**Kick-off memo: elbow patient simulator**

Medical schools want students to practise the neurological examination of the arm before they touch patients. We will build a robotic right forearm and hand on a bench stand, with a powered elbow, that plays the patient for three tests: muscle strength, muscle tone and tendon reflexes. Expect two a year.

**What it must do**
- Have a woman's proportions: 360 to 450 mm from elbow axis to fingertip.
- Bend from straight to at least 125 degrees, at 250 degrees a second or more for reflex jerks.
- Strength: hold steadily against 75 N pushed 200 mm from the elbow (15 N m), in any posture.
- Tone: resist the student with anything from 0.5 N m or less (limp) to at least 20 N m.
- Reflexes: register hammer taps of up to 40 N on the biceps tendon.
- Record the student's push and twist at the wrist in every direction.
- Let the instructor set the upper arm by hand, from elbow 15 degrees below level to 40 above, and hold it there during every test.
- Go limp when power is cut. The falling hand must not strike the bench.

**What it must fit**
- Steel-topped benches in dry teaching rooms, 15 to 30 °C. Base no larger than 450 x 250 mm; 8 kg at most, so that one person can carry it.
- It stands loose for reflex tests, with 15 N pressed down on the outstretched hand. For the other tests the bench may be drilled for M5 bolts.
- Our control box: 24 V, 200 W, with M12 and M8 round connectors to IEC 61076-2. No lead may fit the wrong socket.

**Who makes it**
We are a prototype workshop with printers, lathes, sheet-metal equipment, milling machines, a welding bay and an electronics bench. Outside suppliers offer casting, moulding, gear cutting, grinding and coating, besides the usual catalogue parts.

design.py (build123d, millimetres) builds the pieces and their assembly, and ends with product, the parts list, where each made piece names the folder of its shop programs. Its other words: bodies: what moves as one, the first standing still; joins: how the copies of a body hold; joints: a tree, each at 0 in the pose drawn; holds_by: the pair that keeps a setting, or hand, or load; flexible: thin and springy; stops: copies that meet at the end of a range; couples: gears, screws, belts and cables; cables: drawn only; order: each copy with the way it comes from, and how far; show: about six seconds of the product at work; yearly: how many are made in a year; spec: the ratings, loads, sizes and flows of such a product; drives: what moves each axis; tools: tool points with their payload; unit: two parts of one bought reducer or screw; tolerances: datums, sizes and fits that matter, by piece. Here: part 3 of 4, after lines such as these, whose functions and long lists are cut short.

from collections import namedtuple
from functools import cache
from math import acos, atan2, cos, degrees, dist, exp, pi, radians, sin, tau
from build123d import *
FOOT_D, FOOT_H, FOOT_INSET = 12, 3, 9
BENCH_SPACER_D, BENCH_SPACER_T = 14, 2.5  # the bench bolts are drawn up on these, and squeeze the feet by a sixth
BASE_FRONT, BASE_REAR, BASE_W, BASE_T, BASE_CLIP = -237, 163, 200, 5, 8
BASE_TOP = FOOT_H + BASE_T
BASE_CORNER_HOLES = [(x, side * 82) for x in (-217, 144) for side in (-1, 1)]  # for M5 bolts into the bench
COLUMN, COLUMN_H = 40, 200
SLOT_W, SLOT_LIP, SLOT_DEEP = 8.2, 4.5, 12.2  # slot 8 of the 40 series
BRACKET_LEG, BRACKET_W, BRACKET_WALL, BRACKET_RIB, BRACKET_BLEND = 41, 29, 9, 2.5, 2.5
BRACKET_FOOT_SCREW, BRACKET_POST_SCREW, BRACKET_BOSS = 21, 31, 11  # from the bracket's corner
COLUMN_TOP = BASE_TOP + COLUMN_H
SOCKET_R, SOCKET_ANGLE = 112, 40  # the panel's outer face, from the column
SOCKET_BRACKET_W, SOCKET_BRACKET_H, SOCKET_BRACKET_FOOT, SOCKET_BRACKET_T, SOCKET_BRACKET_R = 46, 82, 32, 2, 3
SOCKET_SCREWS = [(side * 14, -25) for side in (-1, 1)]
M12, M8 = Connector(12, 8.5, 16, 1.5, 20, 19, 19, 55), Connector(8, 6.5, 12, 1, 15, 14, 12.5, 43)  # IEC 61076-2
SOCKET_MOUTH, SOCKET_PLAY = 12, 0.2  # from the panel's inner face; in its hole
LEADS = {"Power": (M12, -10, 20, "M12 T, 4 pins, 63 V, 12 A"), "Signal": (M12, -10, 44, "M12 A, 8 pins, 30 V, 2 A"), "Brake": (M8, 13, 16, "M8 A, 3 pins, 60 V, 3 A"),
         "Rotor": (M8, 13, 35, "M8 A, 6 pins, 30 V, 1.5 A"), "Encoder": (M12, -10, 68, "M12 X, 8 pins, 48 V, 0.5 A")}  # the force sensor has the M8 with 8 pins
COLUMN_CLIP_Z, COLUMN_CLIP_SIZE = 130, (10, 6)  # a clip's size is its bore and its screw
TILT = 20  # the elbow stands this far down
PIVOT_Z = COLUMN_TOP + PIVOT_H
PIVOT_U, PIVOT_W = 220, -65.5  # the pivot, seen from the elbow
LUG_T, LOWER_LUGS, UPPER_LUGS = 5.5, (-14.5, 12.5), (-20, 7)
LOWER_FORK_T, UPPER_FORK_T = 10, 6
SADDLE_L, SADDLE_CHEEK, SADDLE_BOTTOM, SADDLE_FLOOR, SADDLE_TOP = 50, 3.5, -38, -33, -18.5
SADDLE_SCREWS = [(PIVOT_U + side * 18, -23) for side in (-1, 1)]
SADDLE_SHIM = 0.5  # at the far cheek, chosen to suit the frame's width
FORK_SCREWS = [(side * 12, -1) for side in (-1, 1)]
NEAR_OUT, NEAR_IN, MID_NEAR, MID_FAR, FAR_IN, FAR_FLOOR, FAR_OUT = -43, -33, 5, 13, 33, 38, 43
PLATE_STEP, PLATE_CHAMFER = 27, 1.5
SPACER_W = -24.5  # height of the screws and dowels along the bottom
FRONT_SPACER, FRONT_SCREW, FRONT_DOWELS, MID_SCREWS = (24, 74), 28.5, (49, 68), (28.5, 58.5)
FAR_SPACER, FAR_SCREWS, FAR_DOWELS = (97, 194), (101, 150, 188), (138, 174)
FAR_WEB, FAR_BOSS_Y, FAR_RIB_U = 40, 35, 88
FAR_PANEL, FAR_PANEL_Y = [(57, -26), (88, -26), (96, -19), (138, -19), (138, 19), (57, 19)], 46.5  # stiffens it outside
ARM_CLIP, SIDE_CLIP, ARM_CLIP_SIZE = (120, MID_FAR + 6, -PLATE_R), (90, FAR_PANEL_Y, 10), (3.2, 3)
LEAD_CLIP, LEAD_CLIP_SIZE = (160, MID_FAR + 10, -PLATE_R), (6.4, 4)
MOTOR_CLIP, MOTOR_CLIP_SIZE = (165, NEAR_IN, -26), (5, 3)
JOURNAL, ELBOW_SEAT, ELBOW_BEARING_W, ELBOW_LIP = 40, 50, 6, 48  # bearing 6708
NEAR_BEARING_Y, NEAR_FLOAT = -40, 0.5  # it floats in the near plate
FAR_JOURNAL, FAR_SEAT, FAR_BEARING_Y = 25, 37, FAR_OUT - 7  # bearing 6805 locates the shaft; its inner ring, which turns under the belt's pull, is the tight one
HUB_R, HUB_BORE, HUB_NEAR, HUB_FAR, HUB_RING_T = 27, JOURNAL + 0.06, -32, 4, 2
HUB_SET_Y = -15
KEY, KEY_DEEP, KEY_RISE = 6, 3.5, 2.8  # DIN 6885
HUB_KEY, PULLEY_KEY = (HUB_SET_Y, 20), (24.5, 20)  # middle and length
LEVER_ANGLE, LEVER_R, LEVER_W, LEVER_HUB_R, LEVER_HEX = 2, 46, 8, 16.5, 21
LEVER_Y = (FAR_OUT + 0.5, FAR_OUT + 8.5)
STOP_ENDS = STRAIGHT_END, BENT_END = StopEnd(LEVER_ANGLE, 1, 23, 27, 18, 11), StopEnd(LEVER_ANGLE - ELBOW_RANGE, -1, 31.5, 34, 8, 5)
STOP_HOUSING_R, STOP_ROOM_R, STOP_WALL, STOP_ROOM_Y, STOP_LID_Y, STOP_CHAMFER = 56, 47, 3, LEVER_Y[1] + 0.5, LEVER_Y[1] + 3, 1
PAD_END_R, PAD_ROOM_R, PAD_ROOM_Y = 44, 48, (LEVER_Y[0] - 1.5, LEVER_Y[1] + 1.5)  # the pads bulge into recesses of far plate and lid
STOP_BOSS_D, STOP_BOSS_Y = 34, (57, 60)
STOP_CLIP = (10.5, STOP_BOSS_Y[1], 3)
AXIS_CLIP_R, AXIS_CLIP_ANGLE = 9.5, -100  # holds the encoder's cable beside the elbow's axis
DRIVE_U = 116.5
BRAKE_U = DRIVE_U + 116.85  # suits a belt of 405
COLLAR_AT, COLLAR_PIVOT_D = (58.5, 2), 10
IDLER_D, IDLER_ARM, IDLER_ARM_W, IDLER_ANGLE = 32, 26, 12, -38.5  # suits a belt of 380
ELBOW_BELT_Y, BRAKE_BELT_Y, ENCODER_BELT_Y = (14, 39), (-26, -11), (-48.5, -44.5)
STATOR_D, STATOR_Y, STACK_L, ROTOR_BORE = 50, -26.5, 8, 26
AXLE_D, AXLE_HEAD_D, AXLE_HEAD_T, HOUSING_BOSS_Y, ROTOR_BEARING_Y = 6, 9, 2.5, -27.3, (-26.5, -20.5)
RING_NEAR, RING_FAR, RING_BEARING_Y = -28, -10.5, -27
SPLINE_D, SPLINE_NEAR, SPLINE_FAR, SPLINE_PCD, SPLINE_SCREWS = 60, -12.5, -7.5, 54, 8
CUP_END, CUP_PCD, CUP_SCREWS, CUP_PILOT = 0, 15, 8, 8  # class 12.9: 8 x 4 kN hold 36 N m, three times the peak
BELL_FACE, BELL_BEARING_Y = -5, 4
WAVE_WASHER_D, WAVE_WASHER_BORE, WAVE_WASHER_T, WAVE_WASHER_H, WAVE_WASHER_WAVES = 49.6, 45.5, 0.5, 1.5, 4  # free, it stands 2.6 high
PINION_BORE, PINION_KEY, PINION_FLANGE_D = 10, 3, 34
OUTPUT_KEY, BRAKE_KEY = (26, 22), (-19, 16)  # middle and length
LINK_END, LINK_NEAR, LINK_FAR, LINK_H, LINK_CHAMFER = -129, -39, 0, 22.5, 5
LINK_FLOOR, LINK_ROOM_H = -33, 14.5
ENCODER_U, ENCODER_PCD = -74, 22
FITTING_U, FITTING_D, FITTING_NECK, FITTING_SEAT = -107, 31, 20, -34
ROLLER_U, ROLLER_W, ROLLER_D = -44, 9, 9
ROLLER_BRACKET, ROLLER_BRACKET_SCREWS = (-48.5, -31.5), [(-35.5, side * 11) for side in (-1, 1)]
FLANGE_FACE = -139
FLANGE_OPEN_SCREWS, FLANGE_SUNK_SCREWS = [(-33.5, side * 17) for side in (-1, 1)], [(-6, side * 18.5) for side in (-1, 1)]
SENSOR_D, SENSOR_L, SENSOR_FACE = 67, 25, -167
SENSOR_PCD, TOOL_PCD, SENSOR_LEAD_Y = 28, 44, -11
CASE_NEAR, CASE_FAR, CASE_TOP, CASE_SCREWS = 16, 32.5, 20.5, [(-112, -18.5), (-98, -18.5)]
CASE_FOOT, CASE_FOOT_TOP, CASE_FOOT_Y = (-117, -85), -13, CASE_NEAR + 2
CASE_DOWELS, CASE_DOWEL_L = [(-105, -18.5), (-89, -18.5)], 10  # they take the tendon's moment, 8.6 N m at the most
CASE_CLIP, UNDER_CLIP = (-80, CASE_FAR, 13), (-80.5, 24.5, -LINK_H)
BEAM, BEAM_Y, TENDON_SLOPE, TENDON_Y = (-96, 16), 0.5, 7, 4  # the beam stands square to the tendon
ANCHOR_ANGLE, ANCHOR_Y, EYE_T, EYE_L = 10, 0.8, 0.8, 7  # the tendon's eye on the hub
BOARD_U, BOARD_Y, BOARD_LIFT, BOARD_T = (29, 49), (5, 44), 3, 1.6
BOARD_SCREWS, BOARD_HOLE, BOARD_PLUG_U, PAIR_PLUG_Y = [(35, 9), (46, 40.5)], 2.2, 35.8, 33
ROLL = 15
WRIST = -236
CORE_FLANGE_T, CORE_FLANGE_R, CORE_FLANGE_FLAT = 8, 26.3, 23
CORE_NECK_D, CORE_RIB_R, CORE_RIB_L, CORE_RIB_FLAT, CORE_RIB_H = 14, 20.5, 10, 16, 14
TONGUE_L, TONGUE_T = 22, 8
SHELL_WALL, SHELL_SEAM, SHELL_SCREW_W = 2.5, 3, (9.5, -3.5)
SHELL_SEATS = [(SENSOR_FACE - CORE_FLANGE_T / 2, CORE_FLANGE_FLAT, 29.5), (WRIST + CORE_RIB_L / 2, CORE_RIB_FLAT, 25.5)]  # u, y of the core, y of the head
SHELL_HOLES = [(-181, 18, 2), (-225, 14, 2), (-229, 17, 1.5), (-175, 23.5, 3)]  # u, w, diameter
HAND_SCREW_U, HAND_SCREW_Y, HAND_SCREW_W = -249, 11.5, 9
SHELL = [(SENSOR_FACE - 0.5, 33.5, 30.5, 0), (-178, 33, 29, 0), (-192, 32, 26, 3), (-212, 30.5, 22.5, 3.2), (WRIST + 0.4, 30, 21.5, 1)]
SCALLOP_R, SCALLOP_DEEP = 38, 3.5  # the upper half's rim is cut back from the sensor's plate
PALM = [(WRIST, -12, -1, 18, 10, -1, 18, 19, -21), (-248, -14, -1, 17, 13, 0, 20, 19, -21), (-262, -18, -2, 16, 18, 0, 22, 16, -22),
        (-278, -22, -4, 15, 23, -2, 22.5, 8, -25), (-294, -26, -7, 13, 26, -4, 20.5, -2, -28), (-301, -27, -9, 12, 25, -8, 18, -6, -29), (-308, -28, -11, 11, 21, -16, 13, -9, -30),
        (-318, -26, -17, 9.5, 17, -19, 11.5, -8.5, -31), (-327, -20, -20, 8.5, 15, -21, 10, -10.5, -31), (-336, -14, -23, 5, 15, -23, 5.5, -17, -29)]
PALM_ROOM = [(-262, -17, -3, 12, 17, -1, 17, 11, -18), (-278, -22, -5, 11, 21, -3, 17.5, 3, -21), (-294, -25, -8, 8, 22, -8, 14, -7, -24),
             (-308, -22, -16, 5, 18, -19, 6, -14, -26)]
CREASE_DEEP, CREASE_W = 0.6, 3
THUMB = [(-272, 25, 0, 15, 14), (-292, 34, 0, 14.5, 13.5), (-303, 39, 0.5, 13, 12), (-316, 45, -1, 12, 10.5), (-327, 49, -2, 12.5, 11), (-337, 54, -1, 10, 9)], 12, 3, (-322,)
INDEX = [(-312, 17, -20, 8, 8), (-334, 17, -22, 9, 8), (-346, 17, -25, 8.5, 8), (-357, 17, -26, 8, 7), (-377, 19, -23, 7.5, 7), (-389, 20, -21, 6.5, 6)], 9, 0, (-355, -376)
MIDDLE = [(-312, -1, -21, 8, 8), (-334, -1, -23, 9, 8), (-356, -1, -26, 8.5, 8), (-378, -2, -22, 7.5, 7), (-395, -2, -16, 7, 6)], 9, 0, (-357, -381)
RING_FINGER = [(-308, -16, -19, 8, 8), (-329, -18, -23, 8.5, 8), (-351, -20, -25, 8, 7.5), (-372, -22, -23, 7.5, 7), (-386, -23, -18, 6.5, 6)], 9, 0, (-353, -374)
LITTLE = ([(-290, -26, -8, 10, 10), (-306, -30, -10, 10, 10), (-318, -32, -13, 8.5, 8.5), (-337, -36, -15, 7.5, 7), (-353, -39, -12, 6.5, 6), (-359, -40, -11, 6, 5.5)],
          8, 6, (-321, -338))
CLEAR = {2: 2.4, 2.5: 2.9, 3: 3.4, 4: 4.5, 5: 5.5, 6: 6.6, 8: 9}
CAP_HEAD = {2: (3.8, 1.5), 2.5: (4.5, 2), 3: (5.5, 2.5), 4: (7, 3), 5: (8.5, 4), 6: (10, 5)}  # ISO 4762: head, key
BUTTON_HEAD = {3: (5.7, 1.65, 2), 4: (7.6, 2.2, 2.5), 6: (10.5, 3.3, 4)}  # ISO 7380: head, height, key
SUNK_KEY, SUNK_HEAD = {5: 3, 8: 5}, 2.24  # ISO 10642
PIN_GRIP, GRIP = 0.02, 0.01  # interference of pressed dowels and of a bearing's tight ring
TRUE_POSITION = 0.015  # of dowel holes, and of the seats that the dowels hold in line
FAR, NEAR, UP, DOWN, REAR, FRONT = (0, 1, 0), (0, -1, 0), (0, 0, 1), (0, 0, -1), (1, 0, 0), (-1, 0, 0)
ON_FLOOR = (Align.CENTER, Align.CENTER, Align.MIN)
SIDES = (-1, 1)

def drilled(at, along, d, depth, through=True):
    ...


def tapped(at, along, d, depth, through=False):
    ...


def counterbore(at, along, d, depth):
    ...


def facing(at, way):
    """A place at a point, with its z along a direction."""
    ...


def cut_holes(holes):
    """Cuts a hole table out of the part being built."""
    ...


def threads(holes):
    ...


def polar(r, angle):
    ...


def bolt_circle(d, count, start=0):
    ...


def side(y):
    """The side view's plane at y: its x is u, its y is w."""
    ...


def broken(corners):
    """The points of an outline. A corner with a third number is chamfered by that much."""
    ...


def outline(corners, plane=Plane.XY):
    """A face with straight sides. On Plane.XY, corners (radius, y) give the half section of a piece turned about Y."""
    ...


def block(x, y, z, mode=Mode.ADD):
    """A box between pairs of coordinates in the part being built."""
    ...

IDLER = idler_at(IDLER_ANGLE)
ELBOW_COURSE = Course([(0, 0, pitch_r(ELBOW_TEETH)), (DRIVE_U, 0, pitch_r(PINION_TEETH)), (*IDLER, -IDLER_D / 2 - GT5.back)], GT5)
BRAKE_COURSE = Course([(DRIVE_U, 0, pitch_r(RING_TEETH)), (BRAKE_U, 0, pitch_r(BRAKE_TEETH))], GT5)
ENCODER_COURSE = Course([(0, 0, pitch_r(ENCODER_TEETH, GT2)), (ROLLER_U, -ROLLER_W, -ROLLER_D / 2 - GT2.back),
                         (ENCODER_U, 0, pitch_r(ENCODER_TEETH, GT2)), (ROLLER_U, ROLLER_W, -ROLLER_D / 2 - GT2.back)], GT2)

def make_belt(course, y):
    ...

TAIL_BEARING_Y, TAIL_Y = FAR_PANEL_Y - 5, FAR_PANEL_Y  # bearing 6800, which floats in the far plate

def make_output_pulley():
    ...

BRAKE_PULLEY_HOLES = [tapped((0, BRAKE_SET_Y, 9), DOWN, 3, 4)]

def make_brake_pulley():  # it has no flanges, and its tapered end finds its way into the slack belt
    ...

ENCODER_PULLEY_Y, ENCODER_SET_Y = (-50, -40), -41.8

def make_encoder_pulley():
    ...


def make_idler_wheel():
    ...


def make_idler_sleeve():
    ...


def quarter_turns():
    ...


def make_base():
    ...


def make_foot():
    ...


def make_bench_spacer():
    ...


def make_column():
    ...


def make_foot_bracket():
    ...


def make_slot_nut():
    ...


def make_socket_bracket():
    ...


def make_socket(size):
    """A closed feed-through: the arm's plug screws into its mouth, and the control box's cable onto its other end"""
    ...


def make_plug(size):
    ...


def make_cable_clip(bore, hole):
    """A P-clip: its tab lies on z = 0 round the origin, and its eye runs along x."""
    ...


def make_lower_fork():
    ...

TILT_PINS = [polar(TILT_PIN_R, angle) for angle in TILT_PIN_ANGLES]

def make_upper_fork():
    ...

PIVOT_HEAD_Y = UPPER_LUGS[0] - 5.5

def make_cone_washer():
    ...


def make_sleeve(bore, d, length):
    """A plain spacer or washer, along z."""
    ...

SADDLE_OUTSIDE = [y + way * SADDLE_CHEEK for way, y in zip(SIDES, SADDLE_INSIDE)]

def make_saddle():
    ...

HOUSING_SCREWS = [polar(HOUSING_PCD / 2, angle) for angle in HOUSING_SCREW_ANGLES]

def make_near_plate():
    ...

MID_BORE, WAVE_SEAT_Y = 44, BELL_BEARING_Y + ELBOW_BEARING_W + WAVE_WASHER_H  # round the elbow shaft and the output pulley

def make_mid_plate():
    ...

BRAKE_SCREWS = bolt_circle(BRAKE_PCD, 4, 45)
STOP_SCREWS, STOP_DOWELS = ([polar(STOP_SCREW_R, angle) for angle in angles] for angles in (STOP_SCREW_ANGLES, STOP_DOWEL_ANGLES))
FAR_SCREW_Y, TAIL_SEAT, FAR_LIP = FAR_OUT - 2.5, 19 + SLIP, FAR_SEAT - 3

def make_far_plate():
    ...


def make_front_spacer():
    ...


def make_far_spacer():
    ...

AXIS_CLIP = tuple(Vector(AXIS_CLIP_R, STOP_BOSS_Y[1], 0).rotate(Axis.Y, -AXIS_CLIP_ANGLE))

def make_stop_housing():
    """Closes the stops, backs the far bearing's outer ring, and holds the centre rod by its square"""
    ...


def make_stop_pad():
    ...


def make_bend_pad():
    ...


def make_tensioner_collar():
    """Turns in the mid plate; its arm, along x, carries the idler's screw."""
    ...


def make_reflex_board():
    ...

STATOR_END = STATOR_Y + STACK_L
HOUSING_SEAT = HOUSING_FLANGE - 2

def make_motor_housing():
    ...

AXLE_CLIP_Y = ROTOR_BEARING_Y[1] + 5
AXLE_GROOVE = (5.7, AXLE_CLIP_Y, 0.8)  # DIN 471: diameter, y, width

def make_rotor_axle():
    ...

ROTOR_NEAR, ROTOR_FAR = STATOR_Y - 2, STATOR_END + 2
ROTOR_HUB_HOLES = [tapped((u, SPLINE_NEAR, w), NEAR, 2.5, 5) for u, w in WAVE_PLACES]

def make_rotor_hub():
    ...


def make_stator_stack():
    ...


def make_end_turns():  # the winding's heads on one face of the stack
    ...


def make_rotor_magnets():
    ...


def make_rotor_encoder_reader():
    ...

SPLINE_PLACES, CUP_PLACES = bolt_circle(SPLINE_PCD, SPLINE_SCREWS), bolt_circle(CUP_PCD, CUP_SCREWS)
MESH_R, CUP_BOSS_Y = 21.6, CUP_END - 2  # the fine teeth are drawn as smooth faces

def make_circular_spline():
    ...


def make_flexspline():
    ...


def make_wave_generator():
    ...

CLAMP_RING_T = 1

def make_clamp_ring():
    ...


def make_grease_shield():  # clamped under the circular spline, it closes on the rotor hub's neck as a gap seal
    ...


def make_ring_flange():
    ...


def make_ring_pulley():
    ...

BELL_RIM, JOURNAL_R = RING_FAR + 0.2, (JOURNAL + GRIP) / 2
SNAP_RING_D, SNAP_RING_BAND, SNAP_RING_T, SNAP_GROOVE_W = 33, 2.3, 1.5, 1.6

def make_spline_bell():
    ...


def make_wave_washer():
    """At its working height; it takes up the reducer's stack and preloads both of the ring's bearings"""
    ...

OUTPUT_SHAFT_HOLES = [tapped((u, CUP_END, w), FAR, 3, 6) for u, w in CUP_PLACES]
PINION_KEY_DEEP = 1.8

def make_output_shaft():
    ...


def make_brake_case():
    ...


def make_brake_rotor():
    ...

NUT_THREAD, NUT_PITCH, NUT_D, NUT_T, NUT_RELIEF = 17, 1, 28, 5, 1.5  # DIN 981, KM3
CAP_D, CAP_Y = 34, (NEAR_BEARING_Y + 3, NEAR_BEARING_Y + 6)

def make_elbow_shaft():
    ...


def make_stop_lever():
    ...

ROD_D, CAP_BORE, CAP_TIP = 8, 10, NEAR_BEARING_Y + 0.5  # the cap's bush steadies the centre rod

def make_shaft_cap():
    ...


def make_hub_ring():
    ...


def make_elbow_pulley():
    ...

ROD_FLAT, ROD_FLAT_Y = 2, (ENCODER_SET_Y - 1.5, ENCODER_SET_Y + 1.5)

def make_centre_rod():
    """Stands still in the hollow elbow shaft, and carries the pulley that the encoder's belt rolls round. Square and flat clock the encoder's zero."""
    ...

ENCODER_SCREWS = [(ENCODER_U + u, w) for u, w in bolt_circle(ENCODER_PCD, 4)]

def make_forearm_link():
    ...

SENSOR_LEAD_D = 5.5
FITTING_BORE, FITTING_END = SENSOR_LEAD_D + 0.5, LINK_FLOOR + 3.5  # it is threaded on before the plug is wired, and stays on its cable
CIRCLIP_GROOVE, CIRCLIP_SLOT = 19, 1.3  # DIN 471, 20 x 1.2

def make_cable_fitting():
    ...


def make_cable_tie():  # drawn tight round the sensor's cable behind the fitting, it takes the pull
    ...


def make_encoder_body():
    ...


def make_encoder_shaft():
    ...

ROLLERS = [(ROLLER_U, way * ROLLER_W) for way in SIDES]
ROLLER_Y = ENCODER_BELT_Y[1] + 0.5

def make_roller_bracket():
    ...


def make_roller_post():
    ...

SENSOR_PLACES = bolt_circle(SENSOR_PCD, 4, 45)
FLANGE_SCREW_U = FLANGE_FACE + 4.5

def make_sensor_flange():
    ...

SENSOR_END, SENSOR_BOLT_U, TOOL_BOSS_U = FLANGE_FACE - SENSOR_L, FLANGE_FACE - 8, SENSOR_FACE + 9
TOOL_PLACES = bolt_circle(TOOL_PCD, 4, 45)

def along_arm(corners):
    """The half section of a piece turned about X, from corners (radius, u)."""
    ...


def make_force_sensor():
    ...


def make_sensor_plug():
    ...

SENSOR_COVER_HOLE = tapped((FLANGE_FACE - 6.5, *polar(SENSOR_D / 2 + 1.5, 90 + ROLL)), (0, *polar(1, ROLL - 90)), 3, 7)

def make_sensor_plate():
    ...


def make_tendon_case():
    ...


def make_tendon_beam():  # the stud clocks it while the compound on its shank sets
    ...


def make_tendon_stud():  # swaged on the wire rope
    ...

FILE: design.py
def make_tendon_eye():  # swaged on its other end
    with BuildPart() as eye:
        with BuildSketch():
            Circle(3)
            Rectangle(EYE_L, 2, align=(Align.MIN, Align.CENTER))
            Circle(1.6, mode=Mode.SUBTRACT)
        extrude(amount=EYE_T)
        with Locations(facing((3.2, 0, 0.9), REAR)):
            Cylinder(0.9, EYE_L - 3.2, align=ON_FLOOR)
    return eye.part


# ================================================================ wrist and hand, along the forearm's axis
CORE_FLANGE_U, CORE_RIB_U, TONGUE_END = SENSOR_FACE - CORE_FLANGE_T, WRIST + CORE_RIB_L, WRIST - TONGUE_L
WRIST_CORE = [(0, TONGUE_END), (CORE_RIB_R, TONGUE_END), (CORE_RIB_R, CORE_RIB_U), (CORE_NECK_D / 2, CORE_RIB_U), (CORE_NECK_D / 2, CORE_FLANGE_U), (CORE_FLANGE_R, CORE_FLANGE_U),
              (CORE_FLANGE_R, SENSOR_FACE), (4.99, SENSOR_FACE), (4.99, SENSOR_FACE + 2.5, 0.4), (0, SENSOR_FACE + 2.5)]


def core_holes():
    return ([drilled((SENSOR_FACE, y, w), FRONT, CLEAR[4], CORE_FLANGE_T) for y, w in TOOL_PLACES]
            + [tapped((u, way * flat, w), (0, -way, 0), 3, 7.5) for u, flat, _ in SHELL_SEATS for w in SHELL_SCREW_W for way in SIDES]
            + [tapped((HAND_SCREW_U, way * HAND_SCREW_Y, TONGUE_T / 2), DOWN, 3, TONGUE_T, True) for way in SIDES])


def make_wrist_core():
    far = SENSOR_D
    with BuildPart() as core:
        revolve(along_arm(WRIST_CORE), Axis.X)
        for way in SIDES:
            block((CORE_FLANGE_U, SENSOR_FACE), (way * CORE_FLANGE_FLAT, way * far), (-far, far), Mode.SUBTRACT)
            block((TONGUE_END, CORE_RIB_U), (way * CORE_RIB_FLAT, way * far), (-far, far), Mode.SUBTRACT)
            block((TONGUE_END, CORE_RIB_U), (-far, far), (way * CORE_RIB_H, way * far), Mode.SUBTRACT)
            block((TONGUE_END, WRIST), (-far, far), (way * TONGUE_T / 2, way * far), Mode.SUBTRACT)
        cut_holes(core_holes())
    return core.part


def flowing(rows, count):
    """Rows at even steps along u, on curves that pass through the given ones without overshooting."""
    rates = [[(q - p) / (b[0] - a[0]) for p, q in zip(a, b)] for a, b in zip(rows, rows[1:])]
    slopes = [rates[0], *([2 * p * q / (p + q) if p * q > 0 else 0 for p, q in zip(a, b)] for a, b in zip(rates, rates[1:])), rates[-1]]
    result = []
    for i in range(count):
        u = rows[0][0] + (rows[-1][0] - rows[0][0]) * i / (count - 1)
        k = min(sum(u < row[0] for row in rows[1:]), len(rows) - 2)
        step = rows[k + 1][0] - rows[k][0]
        t = (u - rows[k][0]) / step
        result.append([(1 + 2 * t) * (1 - t) ** 2 * a + t * (1 - t) ** 2 * step * p + t * t * (3 - 2 * t) * b + t * t * (t - 1) * step * q
                       for a, b, p, q in zip(rows[k], rows[k + 1], slopes[k], slopes[k + 1])])
    return result


def loop(u, points):
    """A smooth closed outline across the arm at u, through (y, w) points."""
    return Wire([Edge.make_spline([Vector(u, y, w) for y, w in points], periodic=True, parameters=list(range(len(points) + 1)))])


def oval(u, y, w, a, b, furrow=0):
    return loop(u, [(y + dy * a, w + dw * b - furrow * (k == 6)) for k, (dy, dw) in enumerate(bolt_circle(2, 12, 270))])


def creased(row, joints):
    """A finger's row, drawn in on the palm's side where a joint is near."""
    u, y, w, a, b = row
    pinch = CREASE_DEEP / 2 * sum(exp(-((u - joint) / CREASE_W) ** 2) for joint in joints)
    return u, y, w - pinch, a - pinch, b - pinch


def finger(rows, tip, joints):
    rows = [creased(row, joints) for row in flowing(rows, round((rows[0][0] - rows[-1][0]) / CREASE_W))]
    (u0, y0, w0, *_), (u, y, w, a, b) = rows[-2:]
    for angle in (20, 38, 54, 68, 80):
        size, out = polar(1, angle)
        run = tip * out / (u0 - u)
        rows.append((u - tip * out, y + (y - y0) * run, w + (w - w0) * run, a * size, b * size))
    return Solid.make_loft([oval(*row) for row in rows])


def palm(rows, count):
    """Two round edges, with the hollow of the palm and the back of the hand between them."""
    outlines = []
    for u, y0, w0, r0, y1, w1, r1, hollow, back in flowing(rows, count):
        little = [(y0 + y, w0 + w) for y, w in (polar(r0, a) for a in (90, 135, 180, 225, 260))]
        thumb = [(y1 + y, w1 + w) for y, w in (polar(r1, a) for a in (280, 315, 0, 45, 90))]
        outlines.append(loop(u, [((y0 + y1) / 2, back), *thumb, ((y0 + y1) / 2, hollow), *little]))
    return Solid.make_loft(outlines)


def make_hand():
    play = 0.3
    with BuildPart() as hand:
        add(palm(PALM, 22))
        for rows, tip, blend, joints in (THUMB, LITTLE, INDEX, RING_FINGER, MIDDLE):
            add(finger(rows, tip, joints))
            if blend:
                fillet(hand.edges(Select.NEW), blend)
        add(palm(PALM_ROOM, 8), mode=Mode.SUBTRACT)
        block((PALM_ROOM[0][0] - 1, WRIST), (-CORE_RIB_FLAT - play, CORE_RIB_FLAT + play), (-TONGUE_T / 2 - play, TONGUE_T / 2), Mode.SUBTRACT)  # socket
        for way in SIDES:
            with BuildSketch(Plane.XY.offset(HAND_SCREW_W)):
                with Locations((HAND_SCREW_U, way * HAND_SCREW_Y)):
                    RectangleRounded(6.5, 6.5, 1.5)
            extrude(amount=20, mode=Mode.SUBTRACT)
            cut_holes([drilled((HAND_SCREW_U, way * HAND_SCREW_Y, HAND_SCREW_W), DOWN, CLEAR[3], HAND_SCREW_W)])
    return hand.part


@cache
def shell_body(wall=0):
    rows = [(u + (bool(wall) if k == 0 else -bool(wall) if k == len(SHELL) - 1 else 0), a - wall, b - wall, furrow) for k, (u, a, b, furrow) in enumerate(SHELL)]
    return Solid.make_loft([oval(u, 0, 0, *sizes) for u, *sizes in flowing(rows, 20)])


def shell_half(half):
    """The upper (1) or lower (-1) half of the forearm's shell. It touches only the sensor's sensing side."""
    w = SHELL_SCREW_W[half < 0]
    with BuildPart() as room:
        add(shell_body(SHELL_WALL))
        for (u, flat, _), inward in zip(SHELL_SEATS, (-1, 1)):  # the screws' bosses stay
            for way in SIDES:
                block((u - 8 * inward, u + 4.5 * inward), (way * flat, way * SENSOR_D), (w - 4.5, w + 4.5), Mode.SUBTRACT)
    with BuildPart() as shell:
        add(shell_body())
        add(room.part, mode=Mode.SUBTRACT)
        for way in SIDES:
            for u, flat, head in SHELL_SEATS:
                cut_holes([counterbore((u, way * head, w), (0, way, 0), 6.2, 10), drilled((u, way * head, w), (0, -way, 0), CLEAR[3], head - flat)])
            u, _, head = SHELL_SEATS[0]
            block((u, SENSOR_FACE), (way * head, way * SENSOR_D), (w - 3.1, w + 3.1), Mode.SUBTRACT)
            if half > 0:
                cut_holes([drilled((u, way * SENSOR_D, z), (0, -way, 0), d, SENSOR_D - 10) for u, z, d in SHELL_HOLES])
        if half > 0:
            with Locations((SHELL[0][0] - SCALLOP_DEEP + SCALLOP_R, 0, CORE_FLANGE_R / 2)):
                Cylinder(SCALLOP_R, CORE_FLANGE_R, align=ON_FLOOR, mode=Mode.SUBTRACT)
        block((WRIST, SENSOR_FACE), (-SENSOR_D, SENSOR_D), (SHELL_SEAM + half * 0.15, -half * SENSOR_D), Mode.SUBTRACT)
    return shell.part


def make_upper_shell():
    return shell_half(1)


def make_lower_shell():
    return shell_half(-1)


# ================================================================ standard parts, along z
def screw_shank(d, length):
    return [(0, -length), (d / 2, -length, 0.1 * d)]


def hex_socket(key, top, deep):
    return Solid.extrude(Face(Wire.make_polygon([(x, y, top) for x, y in bolt_circle(key / cos(pi / 6), 6)])), (0, 0, -deep))


@cache
def make_cap_screw(d, length):  # ISO 4762
    head, key = CAP_HEAD[d]
    with BuildPart() as screw:
        revolve(outline(screw_shank(d, length) + [(d / 2, 0), (head / 2, 0), (head / 2, d, 0.08 * d), (0, d)], Plane.XZ))
        add(hex_socket(key, d, 0.55 * d), mode=Mode.SUBTRACT)
    return screw.part


@cache
def make_button_screw(d, length):  # ISO 7380
    head, high, key = BUTTON_HEAD[d]
    with BuildPart() as screw:
        with BuildSketch(Plane.XZ):
            with BuildLine():
                Polyline((0.62 * key, high), (0, high), *broken(screw_shank(d, length) + [(d / 2, 0)]), (head / 2, 0), (head / 2, 0.15 * high))
                RadiusArc((head / 2, 0.15 * high), (0.62 * key, high), -0.6 * head)
            make_face()
        revolve()
        add(hex_socket(key, high, 0.6 * high), mode=Mode.SUBTRACT)
    return screw.part


@cache
def make_sunk_screw(d, length):  # ISO 10642
    head = SUNK_HEAD * d / 2
    with BuildPart() as screw:
        revolve(outline(screw_shank(d, length) + [(d / 2, d / 2 - head), (head, 0), (0, 0)], Plane.XZ))
        add(hex_socket(SUNK_KEY[d], 0, 0.44 * d), mode=Mode.SUBTRACT)
    return screw.part


def make_set_screw(d, length, key):  # ISO 4026
    with BuildPart() as screw:
        revolve(outline(screw_shank(d, length) + [(d / 2, 0), (0, 0)], Plane.XZ))
        add(hex_socket(key, 0, length / 2), mode=Mode.SUBTRACT)
    return screw.part


def make_nut(d, flats, high):
    with BuildPart() as nut:
        with BuildSketch():
            RegularPolygon(flats / 2, 6, major_radius=False)
        extrude(amount=high)
        edge = min(0.1 * flats, 0.3 * high)
        revolve(outline([(d / 2, 0), (0.6 * flats, 0, edge), (0.6 * flats, high, edge), (d / 2, high)], Plane.XZ), mode=Mode.INTERSECT)
    return nut.part


def make_dome_nut():  # DIN 1587, M5
    with BuildPart() as nut:
        add(make_nut(5, 8, 4))
        with BuildSketch(Plane.XZ):
            with BuildLine():
                Polyline((0, 10), (0, 7.5), (2.5, 7.5), (2.5, 4), (3.8, 4), (3.8, 6.2))
                RadiusArc((3.8, 6.2), (0, 10), -3.8)
            make_face()
        revolve()
    return nut.part


def make_shaft_nut():  # DIN 981
    with BuildPart() as nut:
        revolve(outline([(NUT_THREAD / 2, 0), (NUT_D / 2, 0), (NUT_D / 2, NUT_T, 1.5), (NUT_THREAD / 2, NUT_T)], Plane.XZ))
        with PolarLocations(NUT_D / 2, 4):
            Box(4, 4, NUT_T, align=ON_FLOOR, mode=Mode.SUBTRACT)
    return nut.part


@cache
def make_dowel(d, length):  # ISO 2338
    with BuildPart() as dowel:
        revolve(outline([(0, 0), (d / 2, 0, 0.4), (d / 2, length, 0.4), (0, length)], Plane.XZ))
    return dowel.part


@cache
def make_key(size, length):  # DIN 6885 A, lying along y on the -u side of its seat's floor
    with BuildPart() as key:
        with BuildSketch(Plane.YZ):
            SlotOverall(length, size)
        extrude(amount=-size)
    return key.part


def make_circlip(groove, band, lug, eye, t):  # DIN 471
    r = groove / 2
    with BuildPart() as clip:
        with BuildSketch():
            with Locations((0, 0.2 * band)):
                Circle(r + 0.8 * band)
            with Locations((0, -r - lug / 2)):
                Rectangle(5 * eye, 2 * lug)
            Circle(r + lug, mode=Mode.INTERSECT)
            Circle(r, mode=Mode.SUBTRACT)
            Rectangle(eye, 2 * groove, align=(Align.CENTER, Align.MAX), mode=Mode.SUBTRACT)
            with Locations(*[(way * 1.5 * eye, -r - 0.4 * lug) for way in SIDES]):
                Circle(eye / 2, mode=Mode.SUBTRACT)
        extrude(amount=t)
    return clip.part

def make_snap_ring():
    with BuildPart() as ring:
        with BuildSketch():
            Circle(SNAP_RING_D / 2)
            Circle(SNAP_RING_D / 2 - SNAP_RING_BAND, mode=Mode.SUBTRACT)
            Rectangle(8, SNAP_RING_D, align=(Align.CENTER, Align.MAX), mode=Mode.SUBTRACT)
        extrude(amount=SNAP_RING_T)
    return ring.part


def ball_r(bore, d):
    return 0.14 * (d - bore)


@cache
def make_inner_ring(bore, d, width):
    edge, race = min(0.04 * bore, 0.3), bore / 2 + 0.16 * (d - bore)
    with BuildPart() as ring:
        revolve(outline([(bore / 2, 0, edge), (race, 0), (race, width), (bore / 2, width, edge)], Plane.XZ))
        with Locations((0, 0, width / 2)):
            Torus((bore + d) / 4, ball_r(bore, d) + 0.1, mode=Mode.SUBTRACT)
    return ring.part


@cache
def make_outer_ring(bore, d, width):
    """The outer ring of a sealed bearing with its seals, and its balls as one ring."""
    inner, race = bore / 2 + 0.16 * (d - bore) + 0.04, d / 2 - 0.15 * (d - bore)
    with BuildPart() as ring:
        revolve(outline([(inner, 0.2), (race, 0.2), (race, 0), (d / 2, 0, 0.2), (d / 2, width, 0.2), (race, width), (race, width - 0.2), (inner, width - 0.2)], Plane.XZ))
        with Locations((0, 0, width / 2)):
            Torus((bore + d) / 4, ball_r(bore, d))
    return ring.part


ELBOW_BALLS = [(x, y, ELBOW_BEARING_W / 2) for x, y in bolt_circle((JOURNAL + ELBOW_SEAT) / 2, 22)]


def make_open_outer_ring():
    with BuildPart() as ring:
        revolve(outline([(23.6, 0), (ELBOW_SEAT / 2, 0, 0.2), (ELBOW_SEAT / 2, ELBOW_BEARING_W, 0.2), (23.6, ELBOW_BEARING_W)], Plane.XZ))
        with Locations(*ELBOW_BALLS):
            Sphere(ball_r(JOURNAL, ELBOW_SEAT))
    return ring.part


def make_ball_cage():  # it snaps over the balls
    with BuildPart() as cage:
        revolve(outline([(21.64, 2.1), (23.56, 2.1), (23.56, ELBOW_BEARING_W - 0.8), (21.64, ELBOW_BEARING_W - 0.8)], Plane.XZ))
        with Locations(*ELBOW_BALLS):
            Sphere(ball_r(JOURNAL, ELBOW_SEAT) + 0.04, mode=Mode.SUBTRACT)
    return cage.part


# ================================================================ places
PIVOT = Pos(0, 0, PIVOT_Z)
TILTED = PIVOT * Rot(0, -TILT, 0)
ARM = TILTED * Pos(-PIVOT_U, 0, -PIVOT_W)
DRIVE, BRAKE = ARM * Pos(DRIVE_U, 0, 0), ARM * Pos(BRAKE_U, 0, 0)
OUTPUT, BRAKE_SHAFT, ENCODER_SHAFT = ARM * ELBOW_COURSE.meshed(1), ARM * BRAKE_COURSE.meshed(1), ARM * ENCODER_COURSE.meshed(2) * Rot(0, 45, 0)
TENSIONER, COLLAR = ARM * Pos(IDLER[0], 0, IDLER[1]), ARM * Pos(COLLAR_AT[0], 0, COLLAR_AT[1]) * Rot(0, -IDLER_ANGLE, 0)
BEAM_PLACE = ARM * Pos(BEAM[0], 0, BEAM[1]) * Rot(0, -TENDON_SLOPE, 0)
EYE_PLACE = ARM * Rot(0, -ANCHOR_ANGLE, 0) * Location(Plane((HUB_R, ANCHOR_Y, 0), x_dir=UP, z_dir=REAR))
HAND = ARM * Rot(ROLL, 0, 0)
BRACKETS = [turn * Pos(COLUMN / 2, 0, BASE_TOP) for turn in quarter_turns()]
SOCKETS = Rot(0, 0, SOCKET_ANGLE - 90) * Pos(0, SOCKET_R, BASE_TOP)
SOCKET_PLACES = {name: SOCKETS * Pos(x, -SOCKET_BRACKET_T, z) for name, (_, x, z, _) in LEADS.items()}
BENCH_LEAD = Pos(-400, 270, SENSOR_LEAD_D / 2) * Rot(0, 0, 130)  # where the force sensor's cable runs off to the control box
COLUMN_CLIP_PLACE = Location(Plane((0, COLUMN / 2, COLUMN_CLIP_Z), x_dir=UP, z_dir=FAR))
ARM_CLIP_PLACES = [ARM * Location(Plane(ARM_CLIP, x_dir=FRONT, z_dir=DOWN)), ARM * Location(Plane(SIDE_CLIP, x_dir=REAR, z_dir=FAR))]
LEAD_CLIP_PLACE, MOTOR_CLIP_PLACE = ARM * Location(Plane(LEAD_CLIP, x_dir=FAR, z_dir=DOWN)), ARM * Location(Plane(MOTOR_CLIP, x_dir=FRONT, z_dir=FAR))
PAIR_CLIP_PLACES = [ARM * Location(Plane(CASE_CLIP, x_dir=REAR, z_dir=FAR)), ARM * Location(Plane(STOP_CLIP, x_dir=FRONT, z_dir=FAR))]
ENCODER_CLIP_PLACES = [ARM * Location(Plane(UNDER_CLIP, x_dir=FAR, z_dir=DOWN)), ARM * Location(Plane(AXIS_CLIP, x_dir=Vector(UP).rotate(Axis.Y, -AXIS_CLIP_ANGLE), z_dir=FAR))]
BOARD_W = PLATE_STEP + BOARD_LIFT
WASHER_T = 1.6
ELBOW_BEARING, FAR_BEARING = (JOURNAL, ELBOW_SEAT, ELBOW_BEARING_W), (FAR_JOURNAL, FAR_SEAT, FAR_OUT - FAR_BEARING_Y)


def across(y, at=(0, 0), way=FAR):
    """A place at y in the side view's point (u, w), with its z across the arm."""
    return facing((at[0], y, at[1]), way)


def at_hole(hole, out=0):
    """The place of a screw that stands so far out of a hole's mouth."""
    return facing(Vector(hole.at) - Vector(hole.along) * out, -Vector(hole.along))


def pad_place(end):
    return ARM * Rot(0, -end.angle, 0) * Pos((end.pad_r + PAD_END_R) / 2, sum(LEVER_Y) / 2, end.face * (LEVER_W + end.pad) / 2)


if __name__ == "__main__":
    foot, bench_spacer, bracket, slot_nut, washer_m6 = make_foot(), make_bench_spacer(), make_foot_bracket(), make_slot_nut(), make_sleeve(6.4, 12, WASHER_T)
    roller_post, encoder_pulley, encoder_set_screw, tendon_nut = make_roller_post(), make_encoder_pulley(), make_set_screw(2.5, 4, 1.3), make_nut(2, 4, 1.6)
    arm_clip, shim = make_cable_clip(*ARM_CLIP_SIZE), make_sleeve(4, 8, SADDLE_SHIM)
    socket_nut, small_socket_nut = (make_nut(size.panel, size.flats, 3) for size in (M12, M8))
    slot_nut_place = Location(Plane((COLUMN / 2 - SLOT_LIP, 0, 0), x_dir=UP, z_dir=REAR))
    assembly = Compound(children=[
        Pos(0, 0, FOOT_H) * make_base(),  # Base-1
        *[Pos(x, way * (BASE_W / 2 - FOOT_INSET), FOOT_H) * foot for x in (BASE_FRONT + FOOT_INSET, BASE_REAR - FOOT_INSET) for way in SIDES],  # Foot
        *[Pos(x, y, FOOT_H - BENCH_SPACER_T) * bench_spacer for x, y in BASE_CORNER_HOLES],  # Bench spacer
        Pos(0, 0, BASE_TOP) * make_column(),  # Column-1
        *[place * bracket for place in BRACKETS],  # Foot bracket
        *[turn * Pos(0, 0, BASE_TOP + BRACKET_POST_SCREW) * slot_nut_place * slot_nut for turn in quarter_turns()],  # Slot nut
        Rot(0, 0, 90) * Pos(0, 0, COLUMN_CLIP_Z) * slot_nut_place * slot_nut,  # Slot nut-5
        *[place * Pos(BRACKET_FOOT_SCREW, 0, BRACKET_BOSS) * make_cap_screw(5, 16) for place in BRACKETS],  # Foot screw
        *[place * facing((BRACKET_WALL, 0, BRACKET_POST_SCREW), REAR) * washer_m6 for place in BRACKETS],  # Post washer
        *[place * facing((BRACKET_WALL + WASHER_T, 0, BRACKET_POST_SCREW), REAR) * make_cap_screw(6, 20) for place in BRACKETS],  # Post screw
        SOCKETS * make_socket_bracket(),  # Socket bracket-1
        *[SOCKETS * Pos(x, y, SOCKET_BRACKET_T) * make_button_screw(4, 6) for x, y in SOCKET_SCREWS],  # Socket bracket screw
        SOCKET_PLACES["Power"] * make_socket(M12),  # Power socket-1
        SOCKET_PLACES["Signal"] * make_socket(M12),  # Signal socket-1
        SOCKET_PLACES["Brake"] * make_socket(M8),  # Brake socket-1
        SOCKET_PLACES["Rotor"] * make_socket(M8),  # Rotor socket-1
        SOCKET_PLACES["Encoder"] * make_socket(M12),  # Encoder socket-1
        SOCKET_PLACES["Power"] * make_plug(M12),  # Power plug-1
        SOCKET_PLACES["Signal"] * make_plug(M12),  # Signal plug-1
        SOCKET_PLACES["Brake"] * make_plug(M8),  # Brake plug-1
        SOCKET_PLACES["Rotor"] * make_plug(M8),  # Rotor plug-1
        SOCKET_PLACES["Encoder"] * make_plug(M12),  # Encoder plug-1
        *[SOCKETS * across(0, (x, z)) * socket_nut for size, x, z, _ in LEADS.values() if size == M12],  # Socket nut
        *[SOCKETS * across(0, (x, z)) * small_socket_nut for size, x, z, _ in LEADS.values() if size == M8],  # Small socket nut
        COLUMN_CLIP_PLACE * make_cable_clip(*COLUMN_CLIP_SIZE),  # Column clip-1
        across(COLUMN / 2 + 2, (0, COLUMN_CLIP_Z)) * make_button_screw(6, 12),  # Column clip screw-1
        PIVOT * make_lower_fork(),  # Lower fork-1
        Pos(0, 0, COLUMN_TOP + LOWER_FORK_T) * make_sunk_screw(8, 25),  # Column screw-1
        TILTED * make_upper_fork(),  # Upper fork-1
        TILTED * across(LOWER_LUGS[0] + LUG_T) * make_sleeve(8.4, 22, UPPER_LUGS[1] - LOWER_LUGS[0] - LUG_T),  # Pivot sleeve-1
        TILTED * make_cone_washer(),  # Cone washer-1
        TILTED * across(PIVOT_HEAD_Y, way=NEAR) * make_sunk_screw(8, 55),  # Pivot screw-1
        TILTED * across(LOWER_LUGS[1] + LUG_T) * make_sleeve(8.4, 16, WASHER_T),  # Pivot washer-1
        TILTED * across(LOWER_LUGS[1] + LUG_T + WASHER_T) * make_nut(8, 13, 6.8),  # Pivot nut-1
        *[TILTED * across(UPPER_LUGS[0], at, NEAR) * make_cap_screw(4, 12) for at in TILT_PINS],  # Tilt stop screw
        ARM * Pos(PIVOT_U, 0, 0) * make_saddle(),  # Saddle-1
        *[ARM * Pos(PIVOT_U + u, y, SADDLE_FLOOR) * make_sunk_screw(5, 10) for u, y in FORK_SCREWS],  # Fork screw
        *[ARM * across(SADDLE_OUTSIDE[0], at, NEAR) * make_cap_screw(4, 12) for at in SADDLE_SCREWS],  # Near saddle screw
        *[ARM * across(FAR_OUT, at) * shim for at in SADDLE_SCREWS],  # Saddle shim
        *[ARM * across(SADDLE_OUTSIDE[1], at) * make_cap_screw(4, 8) for at in SADDLE_SCREWS],  # Far saddle screw
        ARM * make_near_plate(),  # Near plate-1
        ARM * make_mid_plate(),  # Mid plate-1
        ARM * make_far_plate(),  # Far plate-1
        ARM * make_front_spacer(),  # Front spacer-1
        ARM * make_far_spacer(),  # Far spacer-1
        *[ARM * across(y, (u, SPACER_W)) * make_dowel(5, 16) for y in (NEAR_IN - 7.5, MID_NEAR - 8.5) for u in FRONT_DOWELS],  # Front dowel
        *[ARM * across(MID_NEAR + 1, (u, SPACER_W)) * make_dowel(4, 35) for u in FAR_DOWELS],  # Far dowel
        ARM * across(NEAR_OUT, (FRONT_SCREW, SPACER_W), NEAR) * make_button_screw(4, 20),  # Near plate screw-1
        *[ARM * across(MID_FAR - 4.2, (u, SPACER_W)) * make_cap_screw(4, 12) for u in MID_SCREWS],  # Mid plate screw
        *[ARM * across(FAR_SCREW_Y, (u, SPACER_W)) * make_cap_screw(4, 35) for u in FAR_SCREWS],  # Far plate screw
        ARM * make_stop_housing(),  # Stop housing-1
        pad_place(STRAIGHT_END) * make_stop_pad(),  # Stop pad-1
        pad_place(BENT_END) * make_bend_pad(),  # Bend pad-1
        *[ARM * across(FAR_BOSS_Y, at) * make_dowel(4, 16) for at in STOP_DOWELS],  # Stop dowel
        *[ARM * across(STOP_LID_Y, at) * make_cap_screw(3, 18) for at in STOP_SCREWS],  # Stop screw
        *[place * arm_clip for place in ARM_CLIP_PLACES],  # Arm clip
        *[place * Pos(0, 0, 2) * make_button_screw(3, 6) for place in ARM_CLIP_PLACES],  # Arm clip screw
        *[place * arm_clip for place in PAIR_CLIP_PLACES],  # Pair clip
        *[place * arm_clip for place in ENCODER_CLIP_PLACES],  # Encoder clip
        *[place * Pos(0, 0, 2) * make_button_screw(3, 6) for place in (PAIR_CLIP_PLACES[0], ENCODER_CLIP_PLACES[0])],  # Case clip screw
        ENCODER_CLIP_PLACES[1] * Pos(0, 0, 2) * make_button_screw(3, 5),  # Axis clip screw-1
        PAIR_CLIP_PLACES[1] * Pos(0, 0, 2) * make_button_screw(3, 5),  # Pair clip screw-1
        MOTOR_CLIP_PLACE * make_cable_clip(*MOTOR_CLIP_SIZE),  # Motor clip-1
        MOTOR_CLIP_PLACE * Pos(0, 0, 2) * make_button_screw(3, 6),  # Motor clip screw-1
        LEAD_CLIP_PLACE * make_cable_clip(*LEAD_CLIP_SIZE),  # Lead clip-1
        LEAD_CLIP_PLACE * Pos(0, 0, 2) * make_button_screw(4, 6),  # Lead clip screw-1
        DRIVE * make_motor_housing(),  # Motor housing-1
        *[DRIVE * across(HOUSING_SEAT, at) * make_button_screw(3, 8) for at in HOUSING_SCREWS],  # Housing screw
        DRIVE * make_rotor_axle(),  # Rotor axle-1
        DRIVE * make_stator_stack(),  # Motor stator-1
        *[DRIVE * across(y, way=way) * make_end_turns() for y, way in ((STATOR_Y, NEAR), (STATOR_END, FAR))],  # Motor windings
        DRIVE * make_rotor_magnets(),  # Motor rotor-1
        DRIVE * make_rotor_hub(),  # Rotor hub-1
        DRIVE * make_rotor_encoder_reader(),  # Rotor encoder reader-1
        DRIVE * across(ROTOR_NEAR - 1) * make_sleeve(16, 25, 1),  # Rotor encoder ring-1
        *[DRIVE * across(y) * make_inner_ring(6, 13, 5) for y in ROTOR_BEARING_Y],  # Rotor bearing inner ring
        *[DRIVE * across(y) * make_outer_ring(6, 13, 5) for y in ROTOR_BEARING_Y],  # Rotor bearing outer ring
        DRIVE * across(AXLE_CLIP_Y) * make_circlip(AXLE_GROOVE[0], 1.3, 2.7, 1.15, 0.7),  # Rotor circlip-1
        DRIVE * make_wave_generator(),  # Wave generator-1
        *[DRIVE * at_hole(hole, 2) * make_cap_screw(2.5, 6) for hole in ROTOR_HUB_HOLES],  # Wave generator screw
        DRIVE * across(RING_BEARING_Y) * make_inner_ring(55, 68, 7),  # Ring bearing inner ring-1
        DRIVE * across(RING_BEARING_Y) * make_outer_ring(55, 68, 7),  # Ring bearing outer ring-1
        DRIVE * make_ring_pulley(),  # Ring pulley-1
        DRIVE * across(RING_NEAR) * make_ring_flange(),  # Ring flange-1
        DRIVE * Location(side(SPLINE_NEAR)) * make_grease_shield(),  # Grease shield-1
        DRIVE * make_circular_spline(),  # Circular spline-1
        DRIVE * make_spline_bell(),  # Spline bell-1
        *[DRIVE * across(BELL_FACE, at) * make_cap_screw(3, 12) for at in SPLINE_PLACES],  # Spline screw
        DRIVE * across(BELL_BEARING_Y) * make_inner_ring(*ELBOW_BEARING),  # Bell bearing inner ring-1
        DRIVE * across(BELL_BEARING_Y) * make_outer_ring(*ELBOW_BEARING),  # Bell bearing outer ring-1
        DRIVE * across(WAVE_SEAT_Y - WAVE_WASHER_H) * make_wave_washer(),  # Wave washer-1
        OUTPUT * make_flexspline(),  # Flexspline-1
        OUTPUT * Location(side(CUP_BOSS_Y)) * make_clamp_ring(),  # Clamp ring-1
        *[OUTPUT * at_hole(hole, CUP_END - CUP_BOSS_Y + CLAMP_RING_T) * make_cap_screw(3, 8) for hole in OUTPUT_SHAFT_HOLES],  # Flexspline screw
        OUTPUT * make_output_shaft(),  # Output shaft-1
        DRIVE * across(BELL_BEARING_Y) * make_inner_ring(20, 32, 7),  # Output bearing inner ring-1
        DRIVE * across(BELL_BEARING_Y) * make_outer_ring(20, 32, 7),  # Output bearing outer ring-1
        DRIVE * across(BELL_BEARING_Y, way=NEAR) * make_snap_ring(),  # Snap ring-1
        DRIVE * across(TAIL_BEARING_Y) * make_inner_ring(10, 19, 5),  # Tail bearing inner ring-1
        DRIVE * across(TAIL_BEARING_Y) * make_outer_ring(10, 19, 5),  # Tail bearing outer ring-1
        OUTPUT * Pos(PINION_KEY_DEEP - PINION_BORE / 2, OUTPUT_KEY[0], 0) * make_key(PINION_KEY, OUTPUT_KEY[1]),  # Output key-1
        OUTPUT * make_output_pulley(),  # Output pulley-1
        DRIVE * across(TAIL_Y) * make_sleeve(4.3, 12, 1),  # Tail washer-1
        DRIVE * across(TAIL_Y + 1) * make_button_screw(4, 8),  # Tail screw-1
        BRAKE * make_brake_case(),  # Brake case-1
        BRAKE_SHAFT * make_brake_rotor(),  # Brake rotor-1
        *[BRAKE * across(FAR_OUT, at) * make_button_screw(4, 10) for at in BRAKE_SCREWS],  # Brake screw
        BRAKE_SHAFT * Pos(PINION_KEY_DEEP - PINION_BORE / 2, BRAKE_KEY[0], 0) * make_key(PINION_KEY, BRAKE_KEY[1]),  # Pulley key-1
        BRAKE_SHAFT * make_brake_pulley(),  # Brake pulley-1
        BRAKE_SHAFT * at_hole(BRAKE_PULLEY_HOLES[0]) * make_set_screw(3, 4, 1.5),  # Brake set screw-1
        ARM * make_belt(BRAKE_COURSE, BRAKE_BELT_Y),  # Brake belt-1
        ARM * make_belt(ELBOW_COURSE, ELBOW_BELT_Y),  # Elbow belt-1
        TENSIONER * make_idler_wheel(),  # Idler wheel-1
        TENSIONER * make_idler_sleeve(),  # Idler sleeve-1
        TENSIONER * across(FAR_PANEL_Y) * washer_m6,  # Idler washer-1
        TENSIONER * across(FAR_PANEL_Y + WASHER_T) * make_button_screw(6, 45),  # Idler screw-1
        COLLAR * make_tensioner_collar(),  # Tensioner collar-1
        ARM * across(NEAR_BEARING_Y) * make_inner_ring(*ELBOW_BEARING),  # Elbow bearing inner ring-1
        ARM * across(NEAR_BEARING_Y) * make_open_outer_ring(),  # Elbow bearing outer ring-1
        ARM * across(NEAR_BEARING_Y) * make_ball_cage(),  # Elbow bearing cage-1
        ARM * across(FAR_BEARING_Y) * make_inner_ring(*FAR_BEARING),  # Far bearing inner ring-1
        ARM * across(FAR_BEARING_Y) * make_outer_ring(*FAR_BEARING),  # Far bearing outer ring-1
        ARM * make_elbow_shaft(),  # Elbow shaft-1
        ARM * make_shaft_cap(),  # Shaft cap-1
        ARM * across(CAP_TIP) * make_sleeve(ROD_D + 0.06, CAP_BORE + 2 * PIN_GRIP, CAP_Y[1] - CAP_TIP),  # Rod bush-1
        ARM * Pos(0, HUB_NEAR - HUB_RING_T, 0) * make_hub_ring(),  # Hub ring-1
        ARM * Pos(KEY_DEEP - JOURNAL / 2, HUB_KEY[0], 0) * make_key(KEY, HUB_KEY[1]),  # Link key-1
        ARM * Pos(KEY_DEEP - FAR_JOURNAL / 2, PULLEY_KEY[0], 0) * make_key(KEY, PULLEY_KEY[1]),  # Elbow pulley key-1
        ARM * make_elbow_pulley(),  # Elbow pulley-1
        ARM * Rot(0, -LEVER_ANGLE, 0) * make_stop_lever(),  # Stop lever-1
        ARM * across(LEVER_Y[1]) * make_shaft_nut(),  # Shaft nut-1
        ARM * make_centre_rod(),  # Centre rod-1
        ARM * across(STOP_BOSS_Y[1]) * make_sleeve(5.3, 10, 1),  # Rod washer-1
        ARM * across(STOP_BOSS_Y[1] + 1) * make_dome_nut(),  # Rod nut-1
        ARM * encoder_pulley,  # Fixed pulley-1
        ARM * Pos(0, ENCODER_SET_Y, ROD_FLAT + 4) * encoder_set_screw,  # Fixed set screw-1
        ARM * across(ENCODER_PULLEY_Y[0], way=NEAR) * make_sleeve(2.7, 6, 0.5),  # Fixed pulley washer-1
        ARM * across(ENCODER_PULLEY_Y[0] - 0.5, way=NEAR) * make_cap_screw(2.5, 6),  # Fixed pulley screw-1
        ARM * make_forearm_link(),  # Forearm link-1
        ARM * facing((0, HUB_SET_Y, -JOURNAL_R - 6), DOWN) * make_set_screw(5, 6, 2.5),  # Hub set screw-1
        ARM * Pos(ENCODER_U, 0, 0) * make_encoder_body(),  # Elbow encoder body-1
        ENCODER_SHAFT * make_encoder_shaft(),  # Elbow encoder shaft-1
        *[ARM * across(LINK_NEAR, at, NEAR) * make_cap_screw(2.5, 10) for at in ENCODER_SCREWS],  # Encoder screw
        ENCODER_SHAFT * encoder_pulley,  # Encoder pulley-1
        ENCODER_SHAFT * Pos(0, ENCODER_SET_Y, 6) * encoder_set_screw,  # Encoder set screw-1
        ARM * make_belt(ENCODER_COURSE, ENCODER_BELT_Y),  # Encoder belt-1
        ARM * make_roller_bracket(),  # Roller bracket-1
        *[ARM * across(LINK_NEAR, at, NEAR) * make_cap_screw(3, 12) for at in ROLLER_BRACKET_SCREWS],  # Roller bracket screw
        *[ARM * Pos(u, 0, w) * roller_post for u, w in ROLLERS],  # Roller post
        *[ARM * across(ROLLER_Y, at, NEAR) * make_inner_ring(3, ROLLER_D, 5) for at in ROLLERS],  # Roller inner ring
        *[ARM * across(ROLLER_Y, at, NEAR) * make_outer_ring(3, ROLLER_D, 5) for at in ROLLERS],  # Roller outer ring
        *[ARM * across(ROLLER_Y - 5, at, NEAR) * make_button_screw(3, 16) for at in ROLLERS],  # Roller screw
        ARM * Pos(FITTING_U, 0, 0) * make_cable_fitting(),  # Cable fitting-1
        ARM * Location(Plane((FITTING_U, LINK_FLOOR, 0), x_dir=DOWN, z_dir=FAR)) * make_circlip(CIRCLIP_GROOVE, 2.6, 4, 2, 1.2),  # Circlip-1
        ARM * Pos(FITTING_U, FITTING_END, 0) * make_cable_tie(),  # Cable tie-1
        ARM * make_sensor_flange(),  # Sensor flange-1
        *[ARM * facing((FLANGE_FACE, y, w), FRONT) * make_button_screw(4, 16) for y, w in FLANGE_OPEN_SCREWS],  # Flange button screw
        *[ARM * facing((FLANGE_SCREW_U, y, w), FRONT) * make_cap_screw(4, 12) for y, w in FLANGE_SUNK_SCREWS],  # Flange cap screw
        ARM * make_force_sensor(),  # Force sensor-1
        ARM * make_sensor_plate(),  # Force sensor plate-1
        ARM * Pos(FLANGE_FACE, SENSOR_LEAD_Y, 0) * make_sensor_plug(),  # Sensor plug-1
        ARM * at_hole(SENSOR_COVER_HOLE) * make_button_screw(3, 6),  # Sensor cover screw-1
        *[ARM * facing((SENSOR_BOLT_U, y, w), FRONT) * make_cap_screw(4, 16) for y, w in SENSOR_PLACES],  # Sensor screw
        HAND * make_wrist_core(),  # Wrist core-1
        *[HAND * facing((CORE_FLANGE_U, y, w), FRONT) * make_button_screw(4, 16) for y, w in TOOL_PLACES],  # Core screw
        HAND * make_hand(),  # Hand-1
        *[HAND * Pos(HAND_SCREW_U, way * HAND_SCREW_Y, HAND_SCREW_W) * make_cap_screw(3, 12) for way in SIDES],  # Hand screw
        HAND * make_upper_shell(),  # Upper shell-1
        HAND * make_lower_shell(),  # Lower shell-1
        *[HAND * across(way * SHELL_SEATS[0][2], (SHELL_SEATS[0][0], w), (0, way, 0)) * make_cap_screw(3, 12) for way in SIDES for w in SHELL_SCREW_W],  # Shell screw
        *[HAND * across(way * SHELL_SEATS[1][2], (SHELL_SEATS[1][0], w), (0, way, 0)) * make_cap_screw(3, 16) for way in SIDES for w in SHELL_SCREW_W],  # Wrist screw
        ARM * make_tendon_case(),  # Tendon case-1
        BEAM_PLACE * make_tendon_beam(),  # Tendon sensor-1
        BEAM_PLACE * Pos(0, TENDON_Y, 0) * make_tendon_stud(),  # Tendon stud-1
        *[BEAM_PLACE * facing((2 * way, TENDON_Y, 0), (way, 0, 0)) * tendon_nut for way in SIDES],  # Tendon nut
        EYE_PLACE * make_tendon_eye(),  # Tendon eye-1
        EYE_PLACE * Pos(0, 0, EYE_T) * make_button_screw(3, 6),  # Tendon screw-1
        *[ARM * across(LINK_FAR - CASE_DOWEL_L / 2, at) * make_dowel(3, CASE_DOWEL_L) for at in CASE_DOWELS],  # Case dowel
        *[ARM * across(CASE_FOOT_Y, at) * make_cap_screw(3, 25) for at in CASE_SCREWS],  # Case screw
        ARM * Pos(BOARD_U[0], BOARD_Y[0], BOARD_W) * make_reflex_board(),  # Reflex board-1
        ARM * Pos(*BOARD_SCREWS[0], PLATE_STEP) * make_sleeve(2.2, 4, BOARD_LIFT),  # Board spacer-1
        ARM * Pos(*BOARD_SCREWS[0], BOARD_W + BOARD_T) * make_cap_screw(2, 8),  # Board screw-1
        ARM * Pos(*BOARD_SCREWS[1], BOARD_W + BOARD_T) * make_cap_screw(2, 4),  # Far board screw-1
    ])


# ================================================================ the product
def spot(place, *point):
    return tuple((place * Pos(*point)).position)


def way(place, *direction):
    return tuple((place * Pos(*direction)).position - place.position)


def copies(name, count, first=1):
    return [f"{name}-{k}" for k in range(first, first + count)]


def one(*names):
    return [f"{name}-1" for name in names]


def made(name, material, finish, holes=()):
    return {name: {"folder": name.lower().replace(" ", "_"), "material": material, "finish": finish, "threads": threads(holes)}}


def bought(what, material, finish, grams, holes=()):
    return {"bought": what, "material": material, "finish": finish, "grams": grams, **({"threads": threads(holes)} if holes else {})}

def located(holes, dowel_hole, *seats):
    """A piece's dowel holes of this size, and its seats (place, diameter) on the drive's axis."""
    bores = [(hole.at, hole.d) for hole in holes if (hole.kind, hole.d) == ("ream", dowel_hole)] + list(seats)
    return {"features": [{"at": at, "d": d, "size": "H7", "position": TRUE_POSITION} for at, d in bores]}


def thread(male, d, pitch, start, end):
    return {"male": male, "d": d, "pitch": pitch, "from": start, "to": end}


def connector(name, size, coding):
    """A lead's plug and its socket."""
    mouth, tip = (0, -SOCKET_MOUTH, 0), (0, size.reach - SOCKET_MOUTH, 0)
    return {f"{name} socket": {**bought(f"circular bulkhead feed-through {coding}", "brass, nickel plated", "nickel", 1.8 * size.thread),
                               "threads": [thread(True, size.panel, size.pitch, (0, 0, 0), (0, 8, 0)), thread(False, size.thread, 1, mouth, (0, tip[1] + 0.5, 0))]},
            f"{name} plug": {**bought(f"circular cable plug {coding}, straight", "PA6", "black plastic", 0.06 * size.body ** 2), "threads": [thread(True, size.thread, 1, mouth, tip)]}}


def bearing(name, what, grams):
    return {f"{name} inner ring": bought(what, "bearing steel", "bright steel", 0.35 * grams), f"{name} outer ring": bought(what, "bearing steel", "bright steel", 0.65 * grams)}


def rings(name, k=1):
    return [f"{name} inner ring-{k}", f"{name} outer ring-{k}"]


def put(names, side_from=None, travel=40):
    names = one(names) if isinstance(names, str) else names
    return {"put": names, **({"from": side_from, "travel": travel} if side_from else {})}


def looped(name):
    """The belt is endless: it is laid over a pulley's flange while its other pulley is still loose"""
    return {"put": one(name), "in_place": "wound"}


def group(name, steps, side_from, travel):
    return [{"group": name, "steps": steps}, put([f"@{name}"], side_from, travel)]


def hinge(name, on, place, y, **more):
    return {"name": name, "type": "hinge", "on": on, "moves": name, "at": spot(place, 0, y, 0), "axis": FAR, **more}
